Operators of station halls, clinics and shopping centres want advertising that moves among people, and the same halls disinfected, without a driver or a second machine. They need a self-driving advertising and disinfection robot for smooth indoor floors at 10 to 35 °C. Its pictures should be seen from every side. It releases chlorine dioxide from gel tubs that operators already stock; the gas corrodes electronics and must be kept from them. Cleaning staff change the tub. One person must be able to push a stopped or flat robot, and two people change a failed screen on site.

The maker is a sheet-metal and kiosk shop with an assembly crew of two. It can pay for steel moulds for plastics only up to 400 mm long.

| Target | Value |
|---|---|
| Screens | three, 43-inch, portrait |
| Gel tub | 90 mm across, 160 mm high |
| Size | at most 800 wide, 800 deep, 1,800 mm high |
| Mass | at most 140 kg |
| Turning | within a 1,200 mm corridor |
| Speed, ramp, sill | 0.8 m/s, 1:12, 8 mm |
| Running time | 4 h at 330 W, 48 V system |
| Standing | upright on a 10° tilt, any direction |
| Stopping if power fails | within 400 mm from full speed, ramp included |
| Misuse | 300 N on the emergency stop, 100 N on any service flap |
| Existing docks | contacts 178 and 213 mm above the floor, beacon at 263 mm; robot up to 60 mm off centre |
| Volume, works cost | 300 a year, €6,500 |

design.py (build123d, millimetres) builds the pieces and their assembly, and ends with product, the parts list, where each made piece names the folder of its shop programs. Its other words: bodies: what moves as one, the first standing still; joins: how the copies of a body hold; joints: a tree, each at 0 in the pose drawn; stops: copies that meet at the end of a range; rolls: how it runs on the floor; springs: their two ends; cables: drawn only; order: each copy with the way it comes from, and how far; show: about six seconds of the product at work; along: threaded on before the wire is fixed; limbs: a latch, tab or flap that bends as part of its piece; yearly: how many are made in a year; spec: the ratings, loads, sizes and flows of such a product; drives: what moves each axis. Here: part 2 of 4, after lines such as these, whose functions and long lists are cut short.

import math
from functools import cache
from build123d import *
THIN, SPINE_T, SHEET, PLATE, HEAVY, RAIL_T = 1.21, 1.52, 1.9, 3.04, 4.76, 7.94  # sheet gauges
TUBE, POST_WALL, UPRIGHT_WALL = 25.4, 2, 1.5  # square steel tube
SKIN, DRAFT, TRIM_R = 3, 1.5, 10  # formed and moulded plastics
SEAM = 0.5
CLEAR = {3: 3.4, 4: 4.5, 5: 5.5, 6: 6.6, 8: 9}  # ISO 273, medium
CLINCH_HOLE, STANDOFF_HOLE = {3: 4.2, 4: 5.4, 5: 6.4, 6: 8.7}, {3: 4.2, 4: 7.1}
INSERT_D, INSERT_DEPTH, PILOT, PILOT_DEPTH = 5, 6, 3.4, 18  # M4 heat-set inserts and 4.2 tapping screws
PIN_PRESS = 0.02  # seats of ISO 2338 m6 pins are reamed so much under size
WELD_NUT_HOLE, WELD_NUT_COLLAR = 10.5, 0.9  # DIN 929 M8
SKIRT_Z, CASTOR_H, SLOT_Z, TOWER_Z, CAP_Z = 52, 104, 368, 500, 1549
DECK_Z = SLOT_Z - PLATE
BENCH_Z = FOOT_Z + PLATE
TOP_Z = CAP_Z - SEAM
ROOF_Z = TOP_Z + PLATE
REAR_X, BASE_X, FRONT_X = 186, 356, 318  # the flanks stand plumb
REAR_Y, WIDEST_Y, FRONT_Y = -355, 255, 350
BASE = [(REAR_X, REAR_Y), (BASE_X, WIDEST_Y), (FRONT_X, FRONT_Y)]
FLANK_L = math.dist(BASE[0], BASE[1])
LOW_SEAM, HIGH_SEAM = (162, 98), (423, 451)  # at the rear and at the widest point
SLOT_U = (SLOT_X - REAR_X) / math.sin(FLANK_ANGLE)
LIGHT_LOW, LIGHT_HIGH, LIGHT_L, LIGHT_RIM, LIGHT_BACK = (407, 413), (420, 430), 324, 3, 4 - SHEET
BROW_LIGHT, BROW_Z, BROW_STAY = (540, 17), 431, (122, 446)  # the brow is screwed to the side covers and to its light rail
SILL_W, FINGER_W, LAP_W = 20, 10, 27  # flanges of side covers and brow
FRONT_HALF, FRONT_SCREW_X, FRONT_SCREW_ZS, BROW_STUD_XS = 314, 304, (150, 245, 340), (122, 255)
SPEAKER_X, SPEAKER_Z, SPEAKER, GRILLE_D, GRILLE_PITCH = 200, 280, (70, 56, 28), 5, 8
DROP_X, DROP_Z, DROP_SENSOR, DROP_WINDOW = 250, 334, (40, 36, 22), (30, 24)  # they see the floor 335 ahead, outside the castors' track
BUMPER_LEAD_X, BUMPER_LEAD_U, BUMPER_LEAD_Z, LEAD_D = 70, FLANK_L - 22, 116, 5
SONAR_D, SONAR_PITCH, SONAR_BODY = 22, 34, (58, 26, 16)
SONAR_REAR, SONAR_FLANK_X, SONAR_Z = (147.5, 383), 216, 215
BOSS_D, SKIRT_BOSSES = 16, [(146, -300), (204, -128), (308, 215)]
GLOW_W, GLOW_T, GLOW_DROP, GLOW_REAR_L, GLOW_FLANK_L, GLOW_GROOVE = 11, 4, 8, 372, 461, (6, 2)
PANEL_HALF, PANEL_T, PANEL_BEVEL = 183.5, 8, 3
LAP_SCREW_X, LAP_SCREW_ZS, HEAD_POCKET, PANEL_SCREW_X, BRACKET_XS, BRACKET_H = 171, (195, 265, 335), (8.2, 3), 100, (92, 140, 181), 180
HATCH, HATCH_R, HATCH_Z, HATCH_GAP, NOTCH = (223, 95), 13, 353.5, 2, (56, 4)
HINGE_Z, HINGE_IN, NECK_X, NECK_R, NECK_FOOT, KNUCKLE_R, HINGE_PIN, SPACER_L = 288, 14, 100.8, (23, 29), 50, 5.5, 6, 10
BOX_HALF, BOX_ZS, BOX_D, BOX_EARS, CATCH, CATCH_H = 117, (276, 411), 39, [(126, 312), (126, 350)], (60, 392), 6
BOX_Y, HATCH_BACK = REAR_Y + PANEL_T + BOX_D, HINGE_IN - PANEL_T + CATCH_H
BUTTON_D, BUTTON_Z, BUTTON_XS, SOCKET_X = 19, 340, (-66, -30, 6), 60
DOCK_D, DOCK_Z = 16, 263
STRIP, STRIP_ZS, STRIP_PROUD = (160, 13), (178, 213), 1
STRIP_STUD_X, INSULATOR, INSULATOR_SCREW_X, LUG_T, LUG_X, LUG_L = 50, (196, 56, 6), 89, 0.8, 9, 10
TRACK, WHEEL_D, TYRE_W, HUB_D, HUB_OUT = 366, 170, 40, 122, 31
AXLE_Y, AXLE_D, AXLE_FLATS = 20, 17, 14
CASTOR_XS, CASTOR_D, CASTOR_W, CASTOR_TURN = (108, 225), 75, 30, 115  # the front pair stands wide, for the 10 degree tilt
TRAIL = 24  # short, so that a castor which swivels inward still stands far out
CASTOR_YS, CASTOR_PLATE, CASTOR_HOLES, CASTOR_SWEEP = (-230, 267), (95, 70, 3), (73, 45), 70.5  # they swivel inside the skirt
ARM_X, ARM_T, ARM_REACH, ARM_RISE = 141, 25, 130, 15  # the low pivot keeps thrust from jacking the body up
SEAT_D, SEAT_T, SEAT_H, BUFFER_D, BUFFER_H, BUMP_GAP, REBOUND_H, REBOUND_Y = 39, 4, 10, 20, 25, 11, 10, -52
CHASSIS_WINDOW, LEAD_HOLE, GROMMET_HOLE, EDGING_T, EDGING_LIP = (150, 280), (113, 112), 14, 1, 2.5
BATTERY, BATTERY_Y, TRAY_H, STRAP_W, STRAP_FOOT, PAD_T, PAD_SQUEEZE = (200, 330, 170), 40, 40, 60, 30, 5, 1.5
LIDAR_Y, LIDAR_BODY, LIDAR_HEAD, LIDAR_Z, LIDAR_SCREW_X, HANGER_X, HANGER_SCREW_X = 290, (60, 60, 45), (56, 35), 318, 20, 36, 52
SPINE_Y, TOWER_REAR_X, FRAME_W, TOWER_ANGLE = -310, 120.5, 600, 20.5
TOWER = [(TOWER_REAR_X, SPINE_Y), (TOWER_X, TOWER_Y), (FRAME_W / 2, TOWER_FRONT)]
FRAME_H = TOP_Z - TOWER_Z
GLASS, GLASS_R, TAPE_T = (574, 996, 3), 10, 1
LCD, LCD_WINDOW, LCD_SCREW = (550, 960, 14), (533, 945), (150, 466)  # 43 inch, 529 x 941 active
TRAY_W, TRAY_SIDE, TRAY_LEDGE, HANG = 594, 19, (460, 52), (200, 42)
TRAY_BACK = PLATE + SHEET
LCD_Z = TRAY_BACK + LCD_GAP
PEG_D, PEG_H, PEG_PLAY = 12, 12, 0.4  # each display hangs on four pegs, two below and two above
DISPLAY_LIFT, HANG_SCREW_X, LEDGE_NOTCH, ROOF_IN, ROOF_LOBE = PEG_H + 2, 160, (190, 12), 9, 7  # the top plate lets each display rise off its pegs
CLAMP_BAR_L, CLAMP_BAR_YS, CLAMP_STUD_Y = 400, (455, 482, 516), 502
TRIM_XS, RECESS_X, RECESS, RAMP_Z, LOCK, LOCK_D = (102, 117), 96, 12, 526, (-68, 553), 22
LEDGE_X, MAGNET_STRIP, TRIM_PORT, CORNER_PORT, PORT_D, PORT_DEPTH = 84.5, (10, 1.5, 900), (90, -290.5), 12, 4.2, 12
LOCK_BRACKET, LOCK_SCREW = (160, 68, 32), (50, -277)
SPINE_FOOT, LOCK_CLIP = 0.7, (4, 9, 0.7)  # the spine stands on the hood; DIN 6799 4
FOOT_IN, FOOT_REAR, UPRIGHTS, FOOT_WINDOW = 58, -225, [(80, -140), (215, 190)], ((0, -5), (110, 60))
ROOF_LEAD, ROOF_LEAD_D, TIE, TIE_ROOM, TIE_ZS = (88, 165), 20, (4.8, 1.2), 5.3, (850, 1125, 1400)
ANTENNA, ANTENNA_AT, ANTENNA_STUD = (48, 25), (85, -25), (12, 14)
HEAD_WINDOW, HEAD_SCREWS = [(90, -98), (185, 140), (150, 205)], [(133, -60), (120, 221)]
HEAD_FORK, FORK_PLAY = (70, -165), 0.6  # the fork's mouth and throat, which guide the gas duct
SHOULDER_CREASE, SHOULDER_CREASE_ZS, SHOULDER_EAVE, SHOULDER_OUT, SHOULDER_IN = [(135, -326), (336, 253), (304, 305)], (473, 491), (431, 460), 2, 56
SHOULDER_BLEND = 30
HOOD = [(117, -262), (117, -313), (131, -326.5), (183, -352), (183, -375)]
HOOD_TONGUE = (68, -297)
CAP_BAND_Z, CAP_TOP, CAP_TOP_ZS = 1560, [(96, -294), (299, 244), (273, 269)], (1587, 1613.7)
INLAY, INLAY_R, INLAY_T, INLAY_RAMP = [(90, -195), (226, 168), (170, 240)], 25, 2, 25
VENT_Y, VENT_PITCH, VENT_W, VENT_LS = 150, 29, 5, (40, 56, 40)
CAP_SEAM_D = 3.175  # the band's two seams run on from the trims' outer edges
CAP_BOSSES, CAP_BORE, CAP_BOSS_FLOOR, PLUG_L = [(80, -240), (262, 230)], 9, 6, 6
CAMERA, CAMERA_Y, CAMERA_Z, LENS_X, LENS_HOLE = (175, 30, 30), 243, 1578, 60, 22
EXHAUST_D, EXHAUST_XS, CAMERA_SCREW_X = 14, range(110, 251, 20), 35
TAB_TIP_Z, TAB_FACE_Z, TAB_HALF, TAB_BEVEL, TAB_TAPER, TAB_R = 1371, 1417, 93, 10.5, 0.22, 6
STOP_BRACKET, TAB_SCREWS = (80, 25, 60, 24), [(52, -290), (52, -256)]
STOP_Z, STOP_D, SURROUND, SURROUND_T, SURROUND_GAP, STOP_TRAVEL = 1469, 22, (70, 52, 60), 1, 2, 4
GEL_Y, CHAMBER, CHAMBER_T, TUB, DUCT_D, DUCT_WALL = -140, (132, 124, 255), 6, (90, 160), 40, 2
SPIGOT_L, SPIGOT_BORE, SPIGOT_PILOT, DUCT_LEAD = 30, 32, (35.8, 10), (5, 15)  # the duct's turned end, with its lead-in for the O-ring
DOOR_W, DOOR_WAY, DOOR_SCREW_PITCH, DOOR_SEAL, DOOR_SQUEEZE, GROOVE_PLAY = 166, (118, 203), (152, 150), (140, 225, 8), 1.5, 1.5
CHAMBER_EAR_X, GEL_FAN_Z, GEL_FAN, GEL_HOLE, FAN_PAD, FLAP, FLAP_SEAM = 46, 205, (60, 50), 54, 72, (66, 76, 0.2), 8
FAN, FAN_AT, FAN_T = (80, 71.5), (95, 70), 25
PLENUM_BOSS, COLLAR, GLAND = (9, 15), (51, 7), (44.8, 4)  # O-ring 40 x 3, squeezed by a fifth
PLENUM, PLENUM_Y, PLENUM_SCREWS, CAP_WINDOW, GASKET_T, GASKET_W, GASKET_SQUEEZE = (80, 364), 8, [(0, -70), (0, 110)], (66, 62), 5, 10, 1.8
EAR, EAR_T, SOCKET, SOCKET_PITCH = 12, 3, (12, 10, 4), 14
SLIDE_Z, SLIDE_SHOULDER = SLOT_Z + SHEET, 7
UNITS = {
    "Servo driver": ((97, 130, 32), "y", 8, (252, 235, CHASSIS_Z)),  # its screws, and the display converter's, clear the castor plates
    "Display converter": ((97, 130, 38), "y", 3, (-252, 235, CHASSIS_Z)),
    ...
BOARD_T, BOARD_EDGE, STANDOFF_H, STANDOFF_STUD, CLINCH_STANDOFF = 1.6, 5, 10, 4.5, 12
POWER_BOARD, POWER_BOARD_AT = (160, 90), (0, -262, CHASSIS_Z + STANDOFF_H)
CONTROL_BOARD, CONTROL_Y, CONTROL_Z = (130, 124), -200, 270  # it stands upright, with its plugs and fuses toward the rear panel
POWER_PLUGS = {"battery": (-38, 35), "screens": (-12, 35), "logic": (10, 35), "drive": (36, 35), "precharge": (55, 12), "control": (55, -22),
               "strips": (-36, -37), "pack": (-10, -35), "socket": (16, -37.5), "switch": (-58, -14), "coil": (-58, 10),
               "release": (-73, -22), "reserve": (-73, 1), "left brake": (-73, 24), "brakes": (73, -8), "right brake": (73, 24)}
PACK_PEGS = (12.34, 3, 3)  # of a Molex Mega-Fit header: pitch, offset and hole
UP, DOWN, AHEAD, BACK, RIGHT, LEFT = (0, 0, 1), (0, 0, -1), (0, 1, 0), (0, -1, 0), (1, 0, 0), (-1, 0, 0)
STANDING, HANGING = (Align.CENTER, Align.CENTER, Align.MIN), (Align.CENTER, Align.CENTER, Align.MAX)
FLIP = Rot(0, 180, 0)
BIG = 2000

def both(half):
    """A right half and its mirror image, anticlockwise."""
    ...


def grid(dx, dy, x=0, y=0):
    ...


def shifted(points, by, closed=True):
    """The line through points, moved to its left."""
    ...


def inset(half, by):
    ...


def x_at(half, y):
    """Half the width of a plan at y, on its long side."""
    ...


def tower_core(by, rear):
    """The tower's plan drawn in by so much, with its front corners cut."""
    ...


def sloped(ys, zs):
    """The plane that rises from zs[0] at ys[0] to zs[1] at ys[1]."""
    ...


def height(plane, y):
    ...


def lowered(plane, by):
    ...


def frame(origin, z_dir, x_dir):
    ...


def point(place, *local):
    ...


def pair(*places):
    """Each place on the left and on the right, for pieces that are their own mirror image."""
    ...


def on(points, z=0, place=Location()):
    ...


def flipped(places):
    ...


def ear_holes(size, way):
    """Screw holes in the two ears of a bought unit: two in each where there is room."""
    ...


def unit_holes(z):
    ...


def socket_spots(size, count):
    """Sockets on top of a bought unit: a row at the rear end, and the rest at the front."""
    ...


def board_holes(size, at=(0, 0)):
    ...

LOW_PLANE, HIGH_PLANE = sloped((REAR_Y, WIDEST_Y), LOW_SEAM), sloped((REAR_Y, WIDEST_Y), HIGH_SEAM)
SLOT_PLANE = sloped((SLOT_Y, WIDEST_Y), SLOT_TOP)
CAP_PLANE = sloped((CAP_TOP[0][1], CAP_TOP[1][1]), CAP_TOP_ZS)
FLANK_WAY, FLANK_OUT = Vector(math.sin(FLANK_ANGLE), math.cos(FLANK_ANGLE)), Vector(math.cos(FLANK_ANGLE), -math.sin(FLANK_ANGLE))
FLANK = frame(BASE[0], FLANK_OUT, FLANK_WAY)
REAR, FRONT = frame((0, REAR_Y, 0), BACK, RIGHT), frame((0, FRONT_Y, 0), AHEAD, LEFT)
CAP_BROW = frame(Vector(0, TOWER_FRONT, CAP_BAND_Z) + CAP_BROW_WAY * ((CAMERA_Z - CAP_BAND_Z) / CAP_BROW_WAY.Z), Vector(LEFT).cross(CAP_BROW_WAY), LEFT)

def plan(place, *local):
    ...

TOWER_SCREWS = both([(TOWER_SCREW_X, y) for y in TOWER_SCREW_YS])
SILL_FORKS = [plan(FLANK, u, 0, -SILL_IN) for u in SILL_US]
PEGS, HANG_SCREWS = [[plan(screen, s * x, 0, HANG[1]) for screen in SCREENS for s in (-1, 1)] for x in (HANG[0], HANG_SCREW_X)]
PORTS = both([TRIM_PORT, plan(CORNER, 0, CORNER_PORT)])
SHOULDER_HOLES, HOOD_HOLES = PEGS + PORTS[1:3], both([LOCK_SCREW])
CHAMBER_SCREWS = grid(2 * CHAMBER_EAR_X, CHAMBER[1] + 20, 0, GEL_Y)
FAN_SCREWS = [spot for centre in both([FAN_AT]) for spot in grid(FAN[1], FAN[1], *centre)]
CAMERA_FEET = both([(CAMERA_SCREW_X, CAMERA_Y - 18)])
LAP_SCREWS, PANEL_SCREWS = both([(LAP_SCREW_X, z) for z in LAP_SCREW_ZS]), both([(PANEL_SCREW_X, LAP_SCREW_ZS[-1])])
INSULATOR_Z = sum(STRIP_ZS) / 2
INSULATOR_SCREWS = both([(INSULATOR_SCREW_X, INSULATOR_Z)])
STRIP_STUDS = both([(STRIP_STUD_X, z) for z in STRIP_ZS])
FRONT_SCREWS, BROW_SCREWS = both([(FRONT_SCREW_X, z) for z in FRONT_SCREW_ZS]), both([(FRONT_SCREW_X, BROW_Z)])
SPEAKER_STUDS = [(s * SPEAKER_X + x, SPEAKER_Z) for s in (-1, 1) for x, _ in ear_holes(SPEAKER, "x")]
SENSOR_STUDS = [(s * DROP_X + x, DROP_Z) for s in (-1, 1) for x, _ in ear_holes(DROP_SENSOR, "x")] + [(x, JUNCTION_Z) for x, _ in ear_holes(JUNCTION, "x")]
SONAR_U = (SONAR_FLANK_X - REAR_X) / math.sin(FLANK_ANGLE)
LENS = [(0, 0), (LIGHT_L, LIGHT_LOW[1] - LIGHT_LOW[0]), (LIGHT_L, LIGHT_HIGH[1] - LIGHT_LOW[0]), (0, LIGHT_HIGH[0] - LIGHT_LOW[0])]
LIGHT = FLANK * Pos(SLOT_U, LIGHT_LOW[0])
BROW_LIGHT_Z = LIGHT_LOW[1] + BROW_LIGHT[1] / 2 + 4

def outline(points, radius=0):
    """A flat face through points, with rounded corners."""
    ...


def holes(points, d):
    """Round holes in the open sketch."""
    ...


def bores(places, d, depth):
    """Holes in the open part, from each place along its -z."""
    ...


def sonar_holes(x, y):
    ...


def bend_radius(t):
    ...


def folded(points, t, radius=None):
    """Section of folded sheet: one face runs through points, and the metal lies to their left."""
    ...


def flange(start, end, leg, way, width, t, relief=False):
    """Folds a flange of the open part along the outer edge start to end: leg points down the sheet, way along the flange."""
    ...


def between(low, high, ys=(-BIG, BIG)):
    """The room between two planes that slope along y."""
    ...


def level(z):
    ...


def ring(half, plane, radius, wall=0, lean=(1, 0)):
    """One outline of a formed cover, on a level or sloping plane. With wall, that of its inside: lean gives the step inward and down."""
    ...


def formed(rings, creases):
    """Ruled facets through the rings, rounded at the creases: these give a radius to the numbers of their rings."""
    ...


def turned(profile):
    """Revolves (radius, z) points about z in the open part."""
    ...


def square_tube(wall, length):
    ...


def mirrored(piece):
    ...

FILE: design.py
def light_bar(length):
    with BuildPart() as bar:
        with BuildSketch():
            RectangleRounded(length, GLOW_W, 1)
        extrude(amount=GLOW_T)
        with BuildSketch():
            SlotOverall(length - 6, GLOW_GROOVE[0])
        extrude(amount=GLOW_GROOVE[1], mode=Mode.SUBTRACT)
    return bar.part


def make_rear_light_bar():
    return light_bar(GLOW_REAR_L)


def make_flank_light_bar():
    return light_bar(GLOW_FLANK_L)


def diffuser(lens):
    """An opal lens that fills its slot, on a rim that is bonded behind the cover."""
    with BuildPart() as light:
        extrude(outline(lens, 1), amount=-SHEET)
        extrude(level(-SHEET) * outline(shifted(lens, -LIGHT_RIM), 2), amount=-LIGHT_BACK)
    return light.part


def make_right_diffuser():
    return diffuser(LENS)


def make_left_diffuser():
    return mirrored(make_right_diffuser())


def make_brow_diffuser():
    return diffuser(both([(BROW_LIGHT[0] / 2, s * BROW_LIGHT[1] / 2) for s in (-1, 1)]))


@cache
def make_right_cover():
    """It slides on from the side: the forks of its sill find two pins and a stud under the deck, and the band above the slot tucks under the ceiling."""
    lap_y = FRONT_Y - SHEET
    rear = (x_at(BASE, REAR_Y + PANEL_T), REAR_Y + PANEL_T)
    front = (x_at(BASE[1:], lap_y), lap_y)
    slot_end = [plan(FLANK, SLOT_U, 0, out) for out in (-300, 100)]
    sill = [point(FLANK, u, DECK_Z) for u in (SLOT_U + 4, FLANK_L - 8)]
    finger = [Vector(x, y, height(SLOT_PLANE, y)) for x, y in (plan(FLANK, u, 0) for u in (SLOT_U + 12, FLANK_L - 8))]
    with BuildPart() as cover:
        extrude(folded([(rear[0] - LAP_W, rear[1]), rear, BASE[1], front, (front[0] - LAP_W, lap_y)], SHEET), amount=TOWER_Z)
        add(between(LOW_PLANE.offset(SEAM), HIGH_PLANE.offset(-SEAM), (-400, 400)), mode=Mode.INTERSECT)
        slot = Solid.extrude(outline([*slot_end, (500, 500), (0, 500)]), (0, 0, TOWER_Z))
        add(slot & between(level(DECK_Z), SLOT_PLANE, (-400, 600)), mode=Mode.SUBTRACT)
        flange(*sill, DOWN, -FLANK_OUT, SILL_W, SHEET, relief=True)
        flange(*finger, UP, SLOT_PLANE.z_dir.cross(finger[1] - finger[0]), FINGER_W, SHEET, relief=True)
        with BuildSketch(level(DECK_Z)):
            with Locations(*[(x - SILL_W / 2, y) for x, y in SILL_FORKS]):
                SlotCenterToCenter(SILL_W, CLEAR[4])
        with BuildSketch(Plane(LIGHT)):
            add(outline(shifted(LENS, -0.2), 1.2))
        with BuildSketch(Plane(FLANK)):
            with Locations(*sonar_holes(SONAR_U, SONAR_Z)):
                Circle(SONAR_D / 2 + 0.2)
            with Locations((BUMPER_LEAD_U, BUMPER_LEAD_Z)):
                Circle(LEAD_D / 2)
        with BuildSketch(Plane(REAR * Pos(0, 0, -PANEL_T))):
            with Locations(SONAR_REAR):
                RectangleRounded(SONAR_BODY[0] + 3, SONAR_BODY[1] + 3, 2)
        extrude(amount=-SHEET, mode=Mode.SUBTRACT)
        bores(on(LAP_SCREWS[:3], -PANEL_T, REAR), CLEAR[4], SHEET)
        bores(on(FRONT_SCREWS[3:] + BROW_SCREWS[1:], -SHEET, FRONT), CLINCH_HOLE[4], SHEET)
    return cover.part


def make_left_cover():
    return mirrored(make_right_cover())


def make_front_cover():
    """It comes off for the battery."""
    low, zone, half = height(LOW_PLANE, FRONT_Y) + 2, bend_radius(SHEET) + SHEET, FRONT_X - LAP_W - 4
    with BuildPart() as cover:
        with BuildSketch():
            add(outline(both([(FRONT_HALF, low + zone), (FRONT_HALF, DECK_Z - zone)]), 2))
            holes(FRONT_SCREWS, CLEAR[4])
            holes(sonar_holes(0, SONAR_Z), SONAR_D + 0.4)
            holes(SPEAKER_STUDS + SENSOR_STUDS, 4)
            with Locations(*both([(DROP_X, DROP_Z)])):
                RectangleRounded(*DROP_WINDOW, 3, mode=Mode.SUBTRACT)
            holes([(-BUMPER_LEAD_X, BUMPER_LEAD_Z)], LEAD_D)
            with Locations(*both([(SPEAKER_X, SPEAKER_Z)])):
                with GridLocations(GRILLE_PITCH, GRILLE_PITCH, 7, 5):
                    Circle(GRILLE_D / 2, mode=Mode.SUBTRACT)
        extrude(amount=-SHEET)
        for z, leg in ((low, AHEAD), (DECK_Z, BACK)):
            flange((-half, z, 0), (half, z, 0), leg, DOWN, 13, SHEET)
    return cover.part


def make_brow():
    """The front cover above the lidar slot, on four screws from the front."""
    low, half, face = height(SLOT_PLANE, FRONT_Y), FRONT_X - LAP_W - 4, Plane(FRONT)
    with BuildPart() as brow:
        with BuildSketch():
            add(outline(both([(FRONT_HALF, low), (FRONT_HALF, height(HIGH_PLANE, FRONT_Y) - SEAM)]), 2))
            holes(BROW_SCREWS + both([BROW_STAY]), CLEAR[4])
            with Locations((0, BROW_LIGHT_Z)):
                RectangleRounded(BROW_LIGHT[0] + 0.4, BROW_LIGHT[1] + 0.4, 1.2, mode=Mode.SUBTRACT)
        extrude(amount=-SHEET)
        inward = face.to_local_coords(face.origin - SLOT_PLANE.y_dir)
        flange((-half, low, 0), (half, low, 0), AHEAD, inward, FINGER_W, SHEET, relief=True)
    return brow.part


def hatch_opening():
    top = HATCH_Z + HATCH[1] / 2 + HATCH_GAP
    with BuildSketch() as opening:
        with Locations((0, HATCH_Z)):
            RectangleRounded(HATCH[0] + 2 * HATCH_GAP, HATCH[1] + 2 * HATCH_GAP, HATCH_R + HATCH_GAP)
        add(outline(both([(NOTCH[0] / 2 + 4, top - NOTCH[1]), (NOTCH[0] / 2 - 2, top + NOTCH[1])]), 3))
    return opening.sketch


def make_rear_panel():
    """Its pockets locate it on the side covers' screws; two screws behind the hatch hold it."""
    with BuildPart() as panel:
        with BuildSketch():
            add(outline(both([(PANEL_HALF, LOW_SEAM[0] + SEAM), (PANEL_HALF, HIGH_SEAM[0] - SEAM)]), 1))
            add(hatch_opening(), mode=Mode.SUBTRACT)
            holes([spot for centre in both([SONAR_REAR]) for spot in sonar_holes(*centre)], SONAR_D + 0.4)
            holes([(0, DOCK_Z)], DOCK_D - 2)
            with Locations(*[(0, z) for z in STRIP_ZS]):
                SlotOverall(STRIP[0] + 0.8, STRIP[1] + 0.8, mode=Mode.SUBTRACT)
        extrude(amount=-PANEL_T)
        bevelled = both([(PANEL_HALF + 1, -PANEL_T), (PANEL_HALF + 1, -PANEL_BEVEL - 1), (PANEL_HALF - PANEL_BEVEL - 1, 1)])
        extrude(Plane.XZ * outline(bevelled), amount=BIG, both=True, mode=Mode.INTERSECT)
        with BuildSketch(level(-PANEL_T)):
            with Locations(*both([SONAR_REAR])):
                RectangleRounded(SONAR_BODY[0] + 1, SONAR_BODY[1] + 1, 4)
        extrude(amount=PANEL_T - SHEET, mode=Mode.SUBTRACT)
        bores(flipped(on(both(BOX_EARS) + INSULATOR_SCREWS, -PANEL_T)), INSERT_D, INSERT_DEPTH)
        bores(flipped(on(LAP_SCREWS, -PANEL_T)), *HEAD_POCKET)
    return panel.part


def make_hatch():
    """The origin is on the hinge line."""
    with BuildPart() as hatch:
        with BuildSketch(level(HATCH_BACK)):
            with Locations((0, HATCH_Z - HINGE_Z)):
                RectangleRounded(*HATCH, HATCH_R)
        extrude(amount=SHEET)
    return hatch.part


def make_hatch_hinge():
    """A swan neck that carries the hatch round the panel's edge."""
    back, stop, (inner, outer) = HATCH_BACK, HINGE_IN - PANEL_T, NECK_R
    with BuildPart() as hinge:
        with BuildSketch():
            Circle(outer)
            Circle(inner, mode=Mode.SUBTRACT)
            add(outline([(0, -outer - 1), (outer + 1, -outer - 1), (outer + 1, back), (0, back)]), mode=Mode.INTERSECT)
            add(outline([(inner + 2, 0), (NECK_FOOT, back - 4), (NECK_FOOT, back), (inner, back)]))
            add(outline([(1 - KNUCKLE_R, 0), (-1, 1 - outer), (stop, 2 - outer), (stop, -4), (KNUCKLE_R - 1, 0)]))
            Circle(KNUCKLE_R)
            fillet(vertices().sort_by_distance((stop, -inner))[0], 1)
            Circle((HINGE_PIN - PIN_PRESS) / 2, mode=Mode.SUBTRACT)
        extrude(amount=RAIL_T / 2, both=True)
    return hinge.part


def make_switch_box():
    """The origin is on the back of the rear panel, at floor level. The hatch's magnet holds on the tab at the top."""
    (low, high), zone, (ear_x, _) = BOX_ZS, bend_radius(SHEET) + SHEET, BOX_EARS[0]
    with BuildPart() as box:
        with BuildSketch(level(-BOX_D)):
            add(outline(both([(BOX_HALF - zone, low + zone), (BOX_HALF - zone, high - zone)])))
            holes([(x, BUTTON_Z) for x in (*BUTTON_XS, SOCKET_X)], BUTTON_D + 0.4)
            holes(PANEL_SCREWS, CLEAR[5])
        extrude(amount=SHEET)
        for s, z in ((-1, low), (1, high)):
            flange((zone + 1 - BOX_HALF, z, -BOX_D), (BOX_HALF - zone - 1, z, -BOX_D), (0, -s, 0), UP, BOX_D, SHEET)
            flange((s * BOX_HALF, low + zone + 1, -BOX_D), (s * BOX_HALF, high - zone - 1, -BOX_D), (-s, 0, 0), UP, BOX_D, SHEET)
            flange(*[(s * (BOX_HALF - SHEET), y, 0) for y in (BOX_EARS[0][1] - 8, BOX_EARS[1][1] + 8)], DOWN, (s, 0, 0), ear_x + 9 - BOX_HALF, SHEET, relief=True)
        flange((CATCH[0] - 8, high, 0), (CATCH[0] + 8, high, 0), DOWN, BACK, high - CATCH[1] + 6, SHEET, relief=True)
        bores(on(both(BOX_EARS)), CLEAR[4], SHEET)
        bores(pair(frame((BOX_HALF, HINGE_Z, PANEL_T - HINGE_IN), RIGHT, AHEAD)), HINGE_PIN + 0.3, SHEET)
    return box.part


def make_charging_strip():
    with BuildPart() as strip:
        with BuildSketch():
            SlotOverall(*STRIP)
        extrude(amount=-PLATE)
    return strip.part


def make_insulator():
    """Its two ribs reach through the panel and carry the strips."""
    with BuildPart() as block:
        with BuildSketch():
            RectangleRounded(*INSULATOR[:2], 5)
        extrude(amount=-INSULATOR[2])
        with BuildSketch():
            with Locations(*[(0, z - INSULATOR_Z) for z in STRIP_ZS]):
                SlotOverall(*STRIP)
        extrude(amount=PANEL_T + STRIP_PROUD - PLATE)
        with Locations(*[(x, z - INSULATOR_Z) for x, z in STRIP_STUDS + INSULATOR_SCREWS]):
            Hole(CLEAR[4] / 2)
    return block.part


@cache
def shoulder_body(wall=0):
    """The outside of shoulder and hood, or with wall their inside, running on below the seam."""
    ys = (REAR_Y, WIDEST_Y)
    rings = [ring(inset(BASE, -3), HIGH_PLANE.offset(-26 - wall), 8, wall), ring(BASE, sloped(ys, SHOULDER_EAVE), 8, wall, (1, 0.4)),
             ring(SHOULDER_CREASE, sloped([y for _, y in SHOULDER_CREASE[:2]], SHOULDER_CREASE_ZS), 8, wall, (0.77, 0.64)),
             ring(inset(TOWER, -SHOULDER_OUT), level(TOWER_Z), 8, wall, (0.54, 1))]
    return formed(rings, {(1, 3): 7 - wall, (2,): SHOULDER_BLEND + wall})


def shoulder_shell():
    with BuildPart() as shell:
        add(shoulder_body())
        add(between(HIGH_PLANE, level(BIG), (-400, 400)), mode=Mode.INTERSECT)
        add(shoulder_body(SKIN), mode=Mode.SUBTRACT)
    return shell.part


def hood_outline():
    """It stops short of the trims' pins, so that it slides out to the rear and opens the way for the electronics tray."""
    (side, front), (x, y) = HOOD[0], HOOD_TONGUE
    return outline(both([(x, front), (x, y), (side, y), *HOOD[1:]][::-1]), TRIM_R)


def shoulder_opening():
    with BuildSketch() as opening:
        add(outline(both(tower_core(SHOULDER_IN, HOOD[0][1] - 10)), TRIM_R))
        add(outline(shifted(both(HOOD[::-1]), -2 * SEAM), TRIM_R))
    return opening.sketch


def make_shoulder():
    with BuildPart() as shoulder:
        add(shoulder_shell())
        extrude(shoulder_opening(), amount=BIG, mode=Mode.SUBTRACT)
        bores(on(SHOULDER_HOLES, TOWER_Z + 1), CLEAR[6], SKIN + 1.2)
    return shoulder.part


def make_hood():
    with BuildPart() as hood:
        add(shoulder_shell())
        extrude(hood_outline(), amount=BIG, mode=Mode.INTERSECT)
        bores(on(HOOD_HOLES, TOWER_Z + 1), CLEAR[6], SKIN + 1.2)
    return hood.part


# ================================================================ Tower

def frame_outline():
    return outline(both(tower_core(FOOT_IN, FOOT_REAR)), 5)


def make_tower_foot():
    with BuildPart() as foot:
        with BuildSketch():
            add(frame_outline())
            with Locations(FOOT_WINDOW[0]):
                RectangleRounded(*FOOT_WINDOW[1], 12, mode=Mode.SUBTRACT)
            holes(TOWER_SCREWS, CLEAR[8])
            holes(unit_holes(BENCH_Z) + CHAMBER_SCREWS, CLINCH_HOLE[4])
        extrude(amount=PLATE)
    return foot.part


def make_upright():
    return square_tube(UPRIGHT_WALL, TOP_Z - PLATE - BENCH_Z)


def make_tower_head():
    """Its fork holds the gas duct under its hole in the top plate."""
    (mouth, throat), guide = HEAD_FORK, (DUCT_D + FORK_PLAY) / 2
    with BuildPart() as head:
        with BuildSketch():
            add(frame_outline())
            add(outline(both([(mouth / 2, FOOT_REAR), (guide, throat), (guide, GEL_Y)])), mode=Mode.SUBTRACT)
            holes([(0, GEL_Y)], 2 * guide)
            add(outline(both(HEAD_WINDOW), 12), mode=Mode.SUBTRACT)
            holes(CAMERA_FEET, 10)
            holes(both(HEAD_SCREWS), CLINCH_HOLE[5])
        extrude(amount=PLATE)
    return head.part


def make_top_plate():
    with BuildPart() as plate:
        with BuildSketch():
            add(outline(both(inset(TOWER, ROOF_IN)), 8))
            with Locations(*PORTS[1:3]):
                Circle(ROOF_LOBE)
            holes(both([FAN_AT]), FAN[0] - 4)
            holes([(0, GEL_Y)], DUCT_D + 1)
            holes([(0, PLENUM_Y)], 12)  # clears the plenum's gate
            holes(both([ROOF_LEAD]), ROOF_LEAD_D)
            holes(PORTS + both(HEAD_SCREWS), CLEAR[5])
            holes(PEGS + HANG_SCREWS, CLINCH_HOLE[5])
            holes(both([ANTENNA_AT]), ANTENNA_STUD[0] + 0.5)
            holes(both(TAB_SCREWS) + PLENUM_SCREWS, CLEAR[4])
            holes(FAN_SCREWS + CAMERA_FEET + both(CAP_BOSSES), CLINCH_HOLE[4])
        extrude(amount=PLATE)
    return plate.part


def make_bezel():
    """The display pieces have their origin in the middle of the outer face, with z pointing inward."""
    with BuildPart() as bezel:
        with BuildSketch():
            RectangleRounded(FRAME_W - 2 * SEAM, FRAME_H - SEAM, 1)
            RectangleRounded(GLASS[0] + 2, GLASS[1] + 2, GLASS_R + 1, mode=Mode.SUBTRACT)
        extrude(amount=PLATE)
    return bezel.part


def make_display_tray():
    """Its lower ledge stands on the shoulder and its upper one lies on the top plate, each over two pegs. Two screws keep it from being lifted."""
    x, y, zone = TRAY_W / 2, FRAME_H / 2, bend_radius(SHEET) + SHEET
    (ledge, deep), top = TRAY_LEDGE, y + PLATE + SHEET
    with BuildPart() as tray:
        with BuildSketch(level(PLATE)):
            Rectangle(2 * (x - zone), 2 * (y - zone))
            add(outline(both([(ledge / 2, 0), (ledge / 2, top - zone)])))
            RectangleRounded(*LCD_WINDOW, 2, mode=Mode.SUBTRACT)
            holes(grid(2 * LCD_SCREW[0], 2 * CLAMP_STUD_Y), 4)
        extrude(amount=SHEET)
        for s, edge in ((-1, -y), (1, top)):
            flange((s * x, zone + 4 - y, PLATE), (s * x, y - DISPLAY_LIFT - 2, PLATE), (-s, 0, 0), UP, TRAY_SIDE, SHEET)
            flange((-ledge / 2, edge, PLATE), (ledge / 2, edge, PLATE), (0, -s, 0), UP, deep, SHEET)
            bores([frame((side * HANG[0], edge, HANG[1]), (0, s, 0), RIGHT) for side in (-1, 1)], PEG_D + PEG_PLAY, SHEET)
        bores([frame((side * HANG_SCREW_X, top, HANG[1]), AHEAD, RIGHT) for side in (-1, 1)], CLEAR[5], SHEET)
        with BuildSketch(Plane.XZ.offset(-top)):  # clears the camera
            with Locations((0, PLATE + LEDGE_NOTCH[1] + deep / 2)):
                RectangleRounded(LEDGE_NOTCH[0], deep, 5)
        extrude(amount=SHEET, mode=Mode.SUBTRACT)
    return tray.part


def make_display_clamp():
    (lip, edge, toe), back = CLAMP_BAR_YS, LCD_Z + LCD[2]
    with BuildPart() as clamp:
        extrude(Plane.YZ * folded([(lip, back), (edge, back), (edge, TRAY_BACK), (toe, TRAY_BACK)], SHEET), amount=CLAMP_BAR_L / 2, both=True)
        with Locations(*both([(LCD_SCREW[0], CLAMP_STUD_Y), LCD_SCREW])):
            Hole(CLEAR[4] / 2)
    return clamp.part


def corner_section():
    half = math.dist(TOWER[1], TOWER[2]) / 2 - SEAM
    return both([(half, 0), (half - 0.6, 0.8), (half - 3.2, 2.4), (3, 2.4), (1.5, 4), (1.5, 7), (4.8, 9.5), (4.8, 14.5), (2.4, 16.8)])


def trim_section():
    (near, far), floor = TRIM_XS, SPINE_Y + RECESS
    ledge, (x, y) = floor + SPINE_T + MAGNET_STRIP[1], TRIM_PORT
    corners = [(near, SPINE_Y), (far, SPINE_Y), (far, SPINE_Y + 2), (near + 1.2, SPINE_Y + 2), (RECESS_X + 2, floor + 0.5), (RECESS_X + 2, ledge + 1),
               (x + 4.8, y + 2.5), (x + 2.4, y + 4.8), (x - 2.4, y + 4.8), (LEDGE_X, y + 2), (LEDGE_X, ledge), (RECESS_X, ledge), (RECESS_X, floor)]
    return [(u - x, v - y) for u, v in corners]


def extrusion(section, port):
    """A length of aluminium profile, with its screw port tapped M5 at both ends."""
    with BuildPart() as profile:
        with BuildSketch():
            add(outline(section))
            holes([port], PORT_D)
        extrude(amount=FRAME_H / 2, both=True)
        bores([Pos(*port, FRAME_H / 2), Pos(*port, -FRAME_H / 2) * FLIP], 5, PORT_DEPTH)
    return profile.part


def make_corner_post():
    return extrusion(corner_section(), (0, CORNER_PORT))


def make_spine_trim():
    return extrusion(trim_section(), (0, 0))


def tab_half(z, bevel=0):
    return TAB_HALF + bevel - TAB_TAPER * (TOP_Z - z)


def make_spine():
    """It stands on the hood and lies on two magnetic strips. For the gel, its captive lock jacks it off the strips and the key draws it out."""
    edge, gap = RECESS_X - SEAM, TAB_BEVEL + 1
    horn = TOP_Z - (TAB_HALF + gap - edge + 3) / TAB_TAPER
    with BuildPart() as spine:
        section = folded([(RECESS, TOP_Z), (RECESS, RAMP_Z), (0, TOWER_Z + SPINE_FOOT)], SPINE_T)
        extrude(Plane.YZ * section, amount=TRIM_XS[0], both=True)
        with BuildSketch(Plane.XZ) as face:
            add(outline(both([(TRIM_XS[0] - 1, TOWER_Z), (edge, RAMP_Z - 2), (edge, horn), (tab_half(horn, gap), horn), (tab_half(TAB_TIP_Z - 1, gap), TAB_TIP_Z - 1)])))
            fillet(face.vertices().group_by(Axis.Y)[-2], TAB_R + 1)
        extrude(amount=50, both=True, mode=Mode.INTERSECT)
        bores([frame((LOCK[0], RECESS, LOCK[1]), BACK, RIGHT)], CLEAR[6], SPINE_T)
    return spine.part

def make_lock_bracket():
    """The origin is behind the clip of the spine's lock, on the hood."""
    wide, high, foot = LOCK_BRACKET
    with BuildPart() as bracket:
        with BuildSketch():
            add(outline(both([(wide / 2, bend_radius(SHEET) + SHEET), (wide / 2, foot)])))
        extrude(amount=SHEET)
        flange((-wide / 2, 0, 0), (2 * LOCK[0] + wide / 2, 0, 0), AHEAD, UP, high, SHEET)
        bores(on(both([(LOCK_SCREW[0], LOCK_SCREW[1] - SPINE_Y - RECESS - SPINE_T - LOCK_CLIP[2])]), SHEET), CLEAR[5], SHEET)
        bores([frame((LOCK[0], 0, LOCK[1] - TOWER_Z), BACK, RIGHT)], CLINCH_HOLE[6], SHEET)
    return bracket.part


def surround_outline(gap=0):
    top, bottom, high = SURROUND
    return outline(shifted(both([(bottom / 2, -high / 2), (top / 2, high / 2)]), -gap), 4 + gap)


@cache
def tab_body(wall=0):
    """The outside of the stop tab, from its face to the foot that is let into the spine; with wall its inside, open at the top."""
    def rim(low, bevel, top, z):
        corners = [(tab_half(y, bevel) - wall / 2, y - STOP_Z) for y in (low + wall / 7, top + 8 * wall)]
        face = outline(both(corners))
        return level(z - wall) * face.fillet_2d(TAB_R - wall / 2, face.vertices().group_by(Axis.Y)[0])

    with BuildPart() as body:
        loft([rim(TAB_FACE_Z, 0, TOP_Z - 0.3, 0), rim(TAB_TIP_Z, TAB_BEVEL, TOP_Z, -RECESS), rim(TAB_TIP_Z, TAB_BEVEL, TOP_Z, -RECESS - 1)], ruled=True)
        fillet(body.edges().group_by(Axis.Z)[-1], 0.8)
        extrude(level(-SURROUND_T - wall) * surround_outline(SURROUND_GAP + wall), amount=5, mode=Mode.SUBTRACT)
    return body.part


def make_stop_tab():
    """The origin is on the stop button's axis, in the tab's face."""
    with BuildPart() as tab:
        add(tab_body())
        add(tab_body(SKIN), mode=Mode.SUBTRACT)
        recess = both([(RECESS_X - 2 * SEAM, -RECESS - 1), (TRIM_XS[0] - SEAM, 0)])
        extrude(Plane.XZ * outline(recess), amount=BIG, both=True, mode=Mode.INTERSECT)
        Hole((STOP_D + 0.3) / 2)
    return tab.part


def make_stop_bracket():
    """A channel that hangs from the top plate on two feet and takes the blow on the stop button."""
    (wide, below, arm, foot), top, face, zone = STOP_BRACKET, TOP_Z - STOP_Z, -SURROUND_T - SKIN, bend_radius(SHEET) + SHEET
    with BuildPart() as bracket:
        section = folded(both([(wide / 2, face - arm), (wide / 2, face)]), SHEET)
        extrude(Plane.XZ.offset(below) * section, amount=below + top - zone, dir=AHEAD)
        for s in (-1, 1):
            flange(*[(s * (wide / 2 - SHEET), top, face - z) for z in (zone + 2, arm)], BACK, (s, 0, 0), foot, SHEET)
        Hole((STOP_D + 0.3) / 2)
        bores([frame((x, top, SPINE_Y - y), AHEAD, RIGHT) for x, y in both(TAB_SCREWS)], CLINCH_HOLE[4], SHEET)
    return bracket.part


def make_stop_surround():
    with BuildPart() as surround:
        with BuildSketch():
            add(surround_outline())
            Circle((STOP_D + 0.3) / 2, mode=Mode.SUBTRACT)  # IEC 60947-5-1, 22 mm
        extrude(amount=-SURROUND_T)
    return surround.part


@cache
def cap_body(wall=0):
    """The outside of the cap, or with wall its inside, running on below the rim."""
    rings = [ring(inset(TOWER, -1.5), level(CAP_BAND_Z - 30 - wall), 8, wall), ring(TOWER, level(CAP_BAND_Z), 8, wall, (1, 0.33)), ring(CAP_TOP, CAP_PLANE, 8, wall, (0.53, 1))]
    flare, run = wall * math.tan(math.radians(INLAY_RAMP / 2)) + SEAM, (INLAY_T + 1) / math.tan(math.radians(INLAY_RAMP))
    recess = [CAP_PLANE.offset(z - wall) * outline(shifted(both(INLAY), -out), INLAY_R + out) for z, out in ((-INLAY_T, flare), (1, flare + run))]
    return formed(rings, {(1, 2): 6 - wall}) - Solid.make_loft([face.outer_wire() for face in recess], ruled=True)


def cap_vents():
    """Windows for the two lenses, and the outlets of the cooling air: places on the front facet, and diameters."""
    return [(on(both([(LENS_X, 0)]), 1, CAP_BROW), LENS_HOLE), (on(both([(x, 8) for x in EXHAUST_XS]), 1, CAP_BROW), EXHAUST_D)]


def cap_window():
    return outline(both([(CAP_WINDOW[0] / 2, VENT_Y + s * CAP_WINDOW[1] / 2) for s in (-1, 1)]), 8)


def cap_seams():
    return both([(TRIM_XS[1], SPINE_Y - 0.6)])


def make_cap():
    with BuildPart() as cap:
        add(cap_body())
        split(bisect_by=level(CAP_Z))
        add(cap_body(SKIN), mode=Mode.SUBTRACT)
        extrude(cap_window(), amount=BIG, mode=Mode.SUBTRACT)
        for places, d in cap_vents():
            bores(places, d, SKIN + 2)
        bores([Pos(x, y, height(CAP_PLANE, y) + 1) for x, y in both(CAP_BOSSES)], CAP_BORE, SKIN + 2)
        bores(on(cap_seams(), CAP_BAND_Z + 10), CAP_SEAM_D, CAP_BAND_Z + 10 - CAP_Z)
    return cap.part


def cap_boss(y):
    """A bonded post, counterbored for a screw that is driven from above."""
    length = height(CAP_PLANE.offset(-SKIN), y) - ROOF_Z
    with BuildPart() as post:
        Cylinder(BOSS_D / 2, length + 2, align=STANDING)
        split(bisect_by=Plane((0, 0, length), RIGHT, CAP_PLANE.z_dir), keep=Keep.BOTTOM)
        with Locations((0, 0, length + 2)):
            CounterBoreHole(CLEAR[4] / 2, CAP_BORE / 2, length + 2 - CAP_BOSS_FLOOR)
    return post.part


def make_rear_cap_boss():
    return cap_boss(CAP_BOSSES[0][1])


def make_front_cap_boss():
    return cap_boss(CAP_BOSSES[1][1])


def make_inlay():
    """A dark window for the antennas, with the three gas outlets."""
    with BuildPart() as inlay:
        with BuildSketch():
            add(outline(both(INLAY), INLAY_R))
            for k, length in enumerate(VENT_LS):
                with Locations(((k - 1) * VENT_PITCH, VENT_Y)):
                    SlotOverall(length, VENT_W, rotation=90, mode=Mode.SUBTRACT)
        extrude(amount=-INLAY_T)
    return inlay.part


def make_camera_bracket():
    with BuildPart() as bracket:
        extrude(Plane.YZ * folded([(-28, 0), (0, 0), (0, CAMERA_Z - ROOF_Z + 10)], SHEET), amount=CAMERA_SCREW_X + 12, both=True)
        bores(on([(x, y - CAMERA_Y) for x, y in CAMERA_FEET], SHEET), CLEAR[4], SHEET)
        bores([frame((s * CAMERA_SCREW_X / 2, 0, CAMERA_Z - ROOF_Z), AHEAD, RIGHT) for s in (-1, 1)], CLEAR[4], SHEET)
    return bracket.part


# ================================================================ Gel unit

CHAMBER_FRONT = frame((0, CHAMBER[1] / 2, GEL_FAN_Z), AHEAD, LEFT)
CHAMBER_REAR = frame((0, -CHAMBER[1] / 2, CHAMBER[2] / 2), BACK, RIGHT)
DOOR_SCREWS, GEL_FAN_SCREWS = grid(*DOOR_SCREW_PITCH), grid(GEL_FAN[1], GEL_FAN[1])
GROOVE_DEPTH, FLAP_ROOT = GASKET_T - DOOR_SQUEEZE, FLAP[1] / 2 - FLAP_SEAM
DUCT_Z, SPIGOT_Z = BENCH_Z + CHAMBER[2], ROOF_Z + COLLAR[1] + DUCT_LEAD[0] - SPIGOT_L
SEAL_FACE = CAP_PLANE.offset(-INLAY_T - SKIN)
PLENUM_MOUTH = lowered(SEAL_FACE.offset(GASKET_SQUEEZE - GASKET_T), ROOF_Z)


def make_chamber_floor():
    with BuildPart() as floor:
        with BuildSketch():
            RectangleRounded(CHAMBER[0], CHAMBER[1] + 36, 6)
            holes([(x, y - GEL_Y) for x, y in CHAMBER_SCREWS], CLEAR[4])
        extrude(amount=CHAMBER_T)
    return floor.part


def make_chamber_wall():
    """The fan blows in at the front, over the open tub and out at the top."""
    x, y = CHAMBER[0] / 2, CHAMBER[1] / 2
    with BuildPart() as wall:
        extrude(level(CHAMBER_T) * folded([(x, CHAMBER_T - y), (x, y), (-x, y), (-x, CHAMBER_T - y)], CHAMBER_T), amount=CHAMBER[2] - 2 * CHAMBER_T)
        bores([CHAMBER_FRONT], GEL_HOLE, CHAMBER_T)
    return wall.part


def make_fan_pad():
    """It takes the fan's inserts, so that no metal reaches into the gas."""
    with BuildPart() as pad:
        with BuildSketch():
            RectangleRounded(FAN_PAD, FAN_PAD, 4)
            Circle(GEL_HOLE / 2, mode=Mode.SUBTRACT)
            holes(GEL_FAN_SCREWS, INSERT_D)
        extrude(amount=CHAMBER_T)
    return pad.part


def make_gel_flap():
    """A film, welded along its top, that 5 Pa from the gel fan lift. It keeps the cooling fans from drawing gas into the tower."""
    with BuildPart() as flap:
        with BuildSketch():
            RectangleRounded(*FLAP[:2], 4)
        extrude(amount=FLAP[2])
    return flap.part


def make_chamber_frame():
    """The tub goes in through it. Its inserts stand outside the chamber."""
    with BuildPart() as rear:
        with BuildSketch():
            Rectangle(DOOR_W, CHAMBER[2] - 2 * CHAMBER_T)
            RectangleRounded(*DOOR_WAY, 4, mode=Mode.SUBTRACT)
            holes(DOOR_SCREWS, INSERT_D)
        extrude(amount=-CHAMBER_T)
    return rear.part


def make_chamber_roof():
    with BuildPart() as roof:
        with BuildSketch():
            RectangleRounded(*CHAMBER[:2], 1)
            Circle(DUCT_D / 2 - DUCT_WALL, mode=Mode.SUBTRACT)
        extrude(amount=CHAMBER_T)
    return roof.part


def door_seal(play=0):
    """The gasket hugs the inner wall of its groove, and bulges outward."""
    wide, high, band = DOOR_SEAL
    with BuildSketch() as seal:
        RectangleRounded(wide + 2 * play, high + 2 * play, 12 + play)
        RectangleRounded(wide - 2 * band, high - 2 * band, 12 - band, mode=Mode.SUBTRACT)
    return seal.sketch


def make_gel_door():
    with BuildPart() as door:
        with BuildSketch():
            RectangleRounded(DOOR_W, CHAMBER[2] - 2 * CHAMBER_T - 6, 5)
            holes(DOOR_SCREWS, CLEAR[4])
        extrude(amount=CHAMBER_T)
        extrude(door_seal(GROOVE_PLAY), amount=GROOVE_DEPTH, mode=Mode.SUBTRACT)
    return door.part


def make_door_gasket():
    with BuildPart() as gasket:
        extrude(door_seal(), amount=GASKET_T)
    return gasket.part


def make_gas_duct():
    with BuildPart() as duct:
        with BuildSketch():
            Circle(DUCT_D / 2)
            Circle(DUCT_D / 2 - DUCT_WALL, mode=Mode.SUBTRACT)
        extrude(amount=SPIGOT_Z - DUCT_Z)
    return duct.part


def make_duct_spigot():
    """It is welded on the duct, with its pilot inside. Its tapered end is smaller than the O-ring's bore, and opens the ring as the plenum is pushed on."""
    (long, angle), (pilot, deep), r, bore = DUCT_LEAD, SPIGOT_PILOT, DUCT_D / 2, SPIGOT_BORE / 2
    with BuildPart() as spigot:
        turned([(bore, -deep), (pilot / 2 - 0.5, -deep), (pilot / 2, 0.5 - deep), (pilot / 2, 0), (r, 0),
                (r, SPIGOT_L - long), (r - long * math.tan(math.radians(angle)), SPIGOT_L), (bore, SPIGOT_L)])
    return spigot.part


def plenum_body(wall=0):
    with BuildPart() as body:
        with BuildSketch(level(wall)):
            with Locations((0, PLENUM_Y)):
                RectangleRounded(PLENUM[0] - 2 * wall, PLENUM[1] - 2 * wall, 10 - wall)
        extrude(amount=80, taper=-DRAFT)
        fillet(body.edges().group_by(Axis.Z)[0], SKIN + 1.5 - wall)
    return body.part


@cache
def plenum_room():
    """The inside of the plenum, round the duct's collar and two blind bosses."""
    with BuildPart() as room:
        add(plenum_body(SKIN))
        for spots, (d, high) in (([(0, GEL_Y)], COLLAR), (PLENUM_SCREWS, PLENUM_BOSS)):
            with BuildSketch():
                with Locations(*spots):
                    Circle(d / 2)
            extrude(amount=high, taper=DRAFT, mode=Mode.SUBTRACT)
        fillet([e for e in room.edges().filter_by(GeomType.CIRCLE) if e.is_closed and abs(e.center().Z - SKIN) < 0.01], 1)
    return room.part


def make_plenum():
    """A trough, sealed against the duct and the cap, that leads the gas forward to the outlets, apart from the cooling air."""
    (gland, deep), way = GLAND, DUCT_D / 2 + 0.3
    with BuildPart() as plenum:
        add(plenum_body())
        split(bisect_by=PLENUM_MOUTH, keep=Keep.BOTTOM)
        add(plenum_room(), mode=Mode.SUBTRACT)
        socket = outline([(0, 0), (gland / 2 + 0.8, 0), (gland / 2 + 0.03, 0.8), (gland / 2, deep), (way + 0.1, deep), (way, COLLAR[1]), (0, COLLAR[1])])
        revolve(Pos(0, GEL_Y) * (Plane.XZ * socket), axis=Axis((0, GEL_Y, 0), UP), mode=Mode.SUBTRACT)
        with Locations(*PLENUM_SCREWS):
            Cone(PILOT / 2 + 0.1, PILOT / 2 - 0.1, PLENUM_BOSS[1] - SKIN, align=STANDING, mode=Mode.SUBTRACT)
    return plenum.part


def make_vent_gasket():
    with BuildPart() as gasket:
        with BuildSketch():
            RectangleRounded(PLENUM[0] + GASKET_W, PLENUM[1] + GASKET_W, 15)
            RectangleRounded(PLENUM[0] - GASKET_W, PLENUM[1] - GASKET_W, 5, mode=Mode.SUBTRACT)
        extrude(amount=GASKET_T)
    return gasket.part


# ================================================================ Circuit boards

def board(size):
    with BuildPart() as bare:
        with BuildSketch():
            Rectangle(*size)
            holes(board_holes(size), 3.2)
        extrude(amount=BOARD_T)
    return bare.part


def make_power_board():
    (x, y), (pitch, behind, d) = POWER_PLUGS["pack"], PACK_PEGS
    with BuildPart() as bare:
        add(board(POWER_BOARD))
        bores(on([(x + s * pitch / 2, y - behind) for s in (-1, 1)], BOARD_T), d, BOARD_T)
    return bare.part


def make_control_board():
    return board(CONTROL_BOARD)


# ================================================================ Bought hub motor: z is the axle, pointing outward from the tyre's middle

AXLE_SHOULDER = ARM_X + ARM_T / 2 - TRACK / 2
AXLE_END = AXLE_SHOULDER - ARM_T - 3
BEARING, BEARING_ZS = (17, 35, 10), (-21, 15)  # 6003-2RS
STATOR_D, STATOR_W, MAGNET_D, RIM_D = 108, 22, 118, 130
BRAKE_DS, BRAKE_Z = (48, 100), 21


def ring_piece(bore, outside, low, high):
    with BuildPart() as piece:
        turned([(bore / 2, low), (outside / 2, low), (outside / 2, high), (bore / 2, high)])
    return piece.part


def make_hub_axle():
    with BuildPart() as axle:
        turned([(4.5, AXLE_END), (AXLE_D / 2 - 0.5, AXLE_END), (AXLE_D / 2, AXLE_END + 0.5), (AXLE_D / 2, 26), (0, 26), (0, -6), (4.5, -6)])
        with Locations(*[(0, s * (AXLE_FLATS / 2 + 5), AXLE_SHOULDER) for s in (-1, 1)]):
            Box(AXLE_D, 10, 40, align=HANGING, mode=Mode.SUBTRACT)
    return axle.part


def make_hub_stator():
    with BuildPart() as stator:
        half = STATOR_W / 2
        turned([(AXLE_D / 2, -half), (11, -half), (11, -2), (32, -2), (32, -half), (STATOR_D / 2, -half), (STATOR_D / 2, half), (32, half), (32, 2), (11, 2), (11, 15), (AXLE_D / 2, 15)])
        with PolarLocations(STATOR_D / 2, 27):
            Box(28, 3, STATOR_W, mode=Mode.SUBTRACT)
    return stator.part


def make_hub_encoder():
    return ring_piece(24, 56, -7, -2)


def make_hub_brake():
    """Coil, springs and armature on the stator. Without current they press on the disc in the shell."""
    return ring_piece(*BRAKE_DS, STATOR_W / 2, BRAKE_Z)


def make_brake_disc():
    return ring_piece(*BRAKE_DS, BRAKE_Z + 0.3, 25)


def make_bearing_inner_ring():
    return ring_piece(BEARING[0], 22.8, 0, BEARING[2])


def make_bearing_outer_ring():
    return ring_piece(23, BEARING[1], 0, BEARING[2])


def make_hub_seal():
    return ring_piece(AXLE_D + 0.1, 28, -25, BEARING_ZS[0] - 1)


def make_magnet_ring():
    return ring_piece(STATOR_D + 1.5, MAGNET_D, -STATOR_W / 2, STATOR_W / 2)


def make_hub_shell():
    half, seat = TYRE_W / 2, BEARING[1] / 2
    with BuildPart() as shell:
        turned([(MAGNET_D / 2, -half), (RIM_D / 2, -half), (RIM_D / 2, half), (HUB_D / 2, half), (HUB_D / 2, HUB_OUT - 6), (HUB_D / 2 - 3, HUB_OUT - 2), (47, HUB_OUT - 2), (47, HUB_OUT),
                (0, HUB_OUT), (0, 27), (15, 27), (15, 25), (seat, 25), (seat, 15), (22, 15), (22, 25), (MAGNET_D / 2 - 3, 25), (MAGNET_D / 2, half)])
    return shell.part


def make_hub_cover():
    seat, low = BEARING[1] / 2, BEARING_ZS[0]
    with BuildPart() as cover:
        turned([(14, -25), (24, -25), (26, -20), (MAGNET_D / 2, -20), (MAGNET_D / 2, -16), (22, -16), (22, low + 10), (seat, low + 10), (seat, low), (14, low)])
    return cover.part


def make_tyre():
    half, r = TYRE_W / 2, WHEEL_D / 2
    with BuildPart() as tyre:
        with BuildSketch(Plane.XZ):
            with BuildLine():
                Polyline((r - 4, -half), (RIM_D / 2, -half), (RIM_D / 2, half), (r - 4, half))
                ThreePointArc((r - 4, half), (r, 0), (r - 4, -half))
            make_face()
        revolve(axis=Axis.Z)
    return tyre.part


# ================================================================ Other bought parts

def make_castor_plate():
    """The castor's plate and fork have their origin on the floor, under the swivel."""
    low = CASTOR_H - CASTOR_PLATE[2]
    with BuildPart() as plate:
        with BuildSketch(level(low)):
            RectangleRounded(*CASTOR_PLATE[:2], 8)
            holes(grid(*CASTOR_HOLES), 7)
        extrude(amount=CASTOR_PLATE[2])
        turned([(0, low), (0, 82), (12, 82), (12, 86), (7, 86), (7, 93), (30, 93), (30, low)])
    return plate.part


def make_castor_fork():
    hub = (-TRAIL, CASTOR_D / 2)
    with BuildPart() as fork:
        turned([(7.05, 86.05), (31, 86.05), (31, 93), (7.05, 93)])
        with BuildSketch(*[Plane.YZ.offset(s * (CASTOR_W / 2 + 2)) for s in (-1, 1)]):
            add(outline([(-24, 88), (hub[0] - 8, hub[1] + 2), (hub[0] + 6, hub[1] - 6), (22, 88)]))
            with Locations(hub):
                Circle(9)
        extrude(amount=1.5, both=True)
        with Locations(frame((0, *hub), RIGHT, AHEAD)):
            Cylinder(4, CASTOR_W + 2)
        with BuildSketch(*[Plane.YZ.offset(s * (CASTOR_W / 2 + 4)) for s in (-1, 1)]):
            with Locations(hub):
                RegularPolygon(7, 6)
        extrude(amount=2.5, both=True)
    return fork.part


def make_castor_wheel():
    half = CASTOR_W / 2
    with BuildPart() as wheel:
        turned([(4.03, -half), (12, -half), (14, 2 - half), (26, 2 - half), (28, -half), (CASTOR_D / 2, -half), (CASTOR_D / 2, half), (28, half), (26, half - 2), (14, half - 2), (12, half), (4.03, half)])
        fillet([e for e in wheel.edges().filter_by(GeomType.CIRCLE) if e.radius > CASTOR_D / 2 - 1], 4)
    return wheel.part


def buffer(high):
    """A rubber buffer on an M6 x 18 stud."""
    with BuildPart() as rubber:
        turned([(0, -18), (3, -18), (3, 0), (BUFFER_D / 2, 0), (BUFFER_D / 2, high), (0, high)])
    return rubber.part


def make_weld_nut():
    with BuildPart() as piece:
        hexagon(14, 0, 6.5)
        Cylinder(WELD_NUT_HOLE / 2 - 0.05, WELD_NUT_COLLAR, align=HANGING)
        Hole(4)
    return piece.part


def make_slide_pin():
    """A shoulder screw whose head holds the electronics tray down; the origin is on the deck."""
    shoulder, neck = SLIDE_SHOULDER / 2, SHEET + 0.3
    with BuildPart() as pin:
        turned([(0, -6), (2, -6), (2, 0), (shoulder, 0), (shoulder, neck), (shoulder + 1.5, neck + 0.3), (shoulder + 1.5, neck + 2.5), (0, neck + 2.5)])
        hexagon(2.5, neck + 2.5, -2, Mode.SUBTRACT)
    return pin.part


def make_display_peg():
    r = PEG_D / 2
    with BuildPart() as peg:
        turned([(0, -10), (2.5, -10), (2.5, 0), (r, 0), (r, PEG_H / 2), (r - 2, PEG_H), (0, PEG_H)])
        hexagon(4, PEG_H, -4, Mode.SUBTRACT)
    return peg.part


def make_cap_plug():
    with BuildPart() as plug:
        Cylinder(CAP_BORE / 2 + 0.1, PLUG_L, align=HANGING)
        chamfer(plug.edges().group_by(Axis.Z)[0], 0.8)
    return plug.part


def make_antenna():
    (d, high), (stud, long) = ANTENNA, ANTENNA_STUD
    with BuildPart() as puck:
        turned([(0, -long), (stud / 2, -long), (stud / 2, 0), (d / 2, 0), (d / 2 - 2, high), (0, high)])
        fillet(puck.edges().group_by(Axis.Z)[-1], 6)
    return puck.part


def grommet(hole, t):
    r = hole / 2
    with BuildPart() as ring:
        turned([(r - 2, -1.5), (r, -1.5), (r + 0.6, 0), (r, 0), (r, t), (r + 2, t), (r + 2, t + 1.5), (r - 2, t + 1.5)])
    return ring.part


def edging(size, r):
    """A rubber channel, laid round the edge of a window in a deck."""
    with BuildPart() as channel:
        for out, low, high in ((0.4, -1, 0), (0, 0, PLATE), (EDGING_LIP, PLATE, PLATE + 1)):
            with BuildSketch(level(low)):
                RectangleRounded(size[0] + 2 * out, size[1] + 2 * out, r + out)
                RectangleRounded(size[0] - 2 * EDGING_T, size[1] - 2 * EDGING_T, r - EDGING_T, mode=Mode.SUBTRACT)
            extrude(amount=high - low)
    return channel.part


def make_cable_tie():
    """Round an upright and the cables on its -x side."""
    wide, t = TIE
    with BuildPart() as tie:
        with BuildSketch():
            with Locations((-TIE_ROOM / 2, 0)):
                RectangleRounded(TUBE + TIE_ROOM + 2 * t, TUBE + 2 * t, UPRIGHT_WALL + 1 + t)
                RectangleRounded(TUBE + TIE_ROOM, TUBE, UPRIGHT_WALL + 1, mode=Mode.SUBTRACT)
        extrude(amount=wide)
    return tie.part


def make_ring_terminal():
    with BuildPart() as lug:
        with BuildSketch():
            with Locations((LUG_X / 2, 0)):
                SlotCenterToCenter(LUG_X, 8)
            Circle(2.15, mode=Mode.SUBTRACT)
        extrude(amount=LUG_T)
        with Locations((LUG_X, 0)):
            Cylinder(3, LUG_L, align=STANDING)
    return lug.part


def make_battery():
    with BuildPart() as pack:
        Box(*BATTERY, align=STANDING)
        fillet(pack.edges().filter_by(Axis.Z), 8)
        with Locations((-65, BATTERY[1] / 2 + 8, BATTERY[2] - 40)):
            Box(36, 16, 18)  # keyed power socket
        with Locations((65, BATTERY[1] / 2 + 8, BATTERY[2] - 40)):
            Box(SOCKET[0], 16, SOCKET[1])  # CAN socket
    return pack.part


def unit(size, way, sockets, finned=False):
    """A cased electronic unit with two mounting ears and keyed sockets."""
    with BuildPart() as case:
        Box(*size, align=STANDING)
        fillet(case.edges().filter_by(Axis.Z), 3)
        with BuildSketch():
            RectangleRounded(size[0] + (2 * EAR if way == "x" else -6), size[1] + (2 * EAR if way == "y" else -6), 3)
            holes(ear_holes(size, way), CLEAR[4])
        extrude(amount=EAR_T)
        for x, y in socket_spots(size, sockets):
            shroud = level(size[2]) * Pos(x, y) * outline(both([(SOCKET[0] / 2, -SOCKET[1] / 2), (SOCKET[0] / 2, SOCKET[1] / 2 - 2), (SOCKET[0] / 2 - 2, SOCKET[1] / 2)]))
            extrude(shroud, amount=SOCKET[2])
        if finned:
            with Locations((0, 0, size[2])):
                with GridLocations(8, 0, int(size[0] / 8) - 1, 1):
                    Box(4, size[1] - 40, 6, align=HANGING, mode=Mode.SUBTRACT)
    return case.part


def electronics(name):
    size, way, sockets, at = UNITS[name]
    return Pos(at) * unit(size, way, sockets, finned=size[2] > 30 and size[0] > 60)


def make_lidar():
    with BuildPart() as lidar:
        Box(*LIDAR_BODY, align=STANDING)
        fillet(lidar.edges().filter_by(Axis.Z), 6)
        r, low, top = LIDAR_HEAD[0] / 2, LIDAR_BODY[2], LIDAR_BODY[2] + LIDAR_HEAD[1]
        turned([(0, low), (r, low), (r, low + 10), (r - 3, top - 3), (r - 6, top), (0, top)])
        bores(flipped(on(both([(LIDAR_SCREW_X, 0)]))), 4, 8)
    return lidar.part


def make_sonar():
    """Two heads on a potted body; the origin is on the back of the cover."""
    with BuildPart() as sonar:
        with BuildSketch():
            RectangleRounded(*SONAR_BODY[:2], 5)
        extrude(amount=-SONAR_BODY[2])
        with Locations(*sonar_holes(0, 0)):
            Cylinder(SONAR_D / 2, SHEET + 1, align=STANDING)
        fillet(sonar.edges().group_by(Axis.Z)[-1], 0.8)
    return sonar.part


def make_drop_sensor():
    """The origin is on the back of the cover. The lens is the upper face of its notch, and looks 45 degrees down."""
    wide, high = DROP_WINDOW
    with BuildPart() as sensor:
        add(unit(DROP_SENSOR, "x", 1))
        extrude(Plane.YZ * outline([(-high / 2, 0), (high / 2, 0), (0, high / 2)]), amount=wide / 2, both=True, mode=Mode.SUBTRACT)
    return sensor.part


def make_camera():
    with BuildPart() as camera:
        with BuildSketch():
            RectangleRounded(*CAMERA[:2], 8)
        extrude(amount=CAMERA[2])
        with Locations(*on(both([(LENS_X, 0)]), CAMERA[2])):
            Cylinder(7, 5, align=STANDING)
        bores(flipped(on(both([(CAMERA_SCREW_X / 2, 0)]))), 4, 8)
    return camera.part
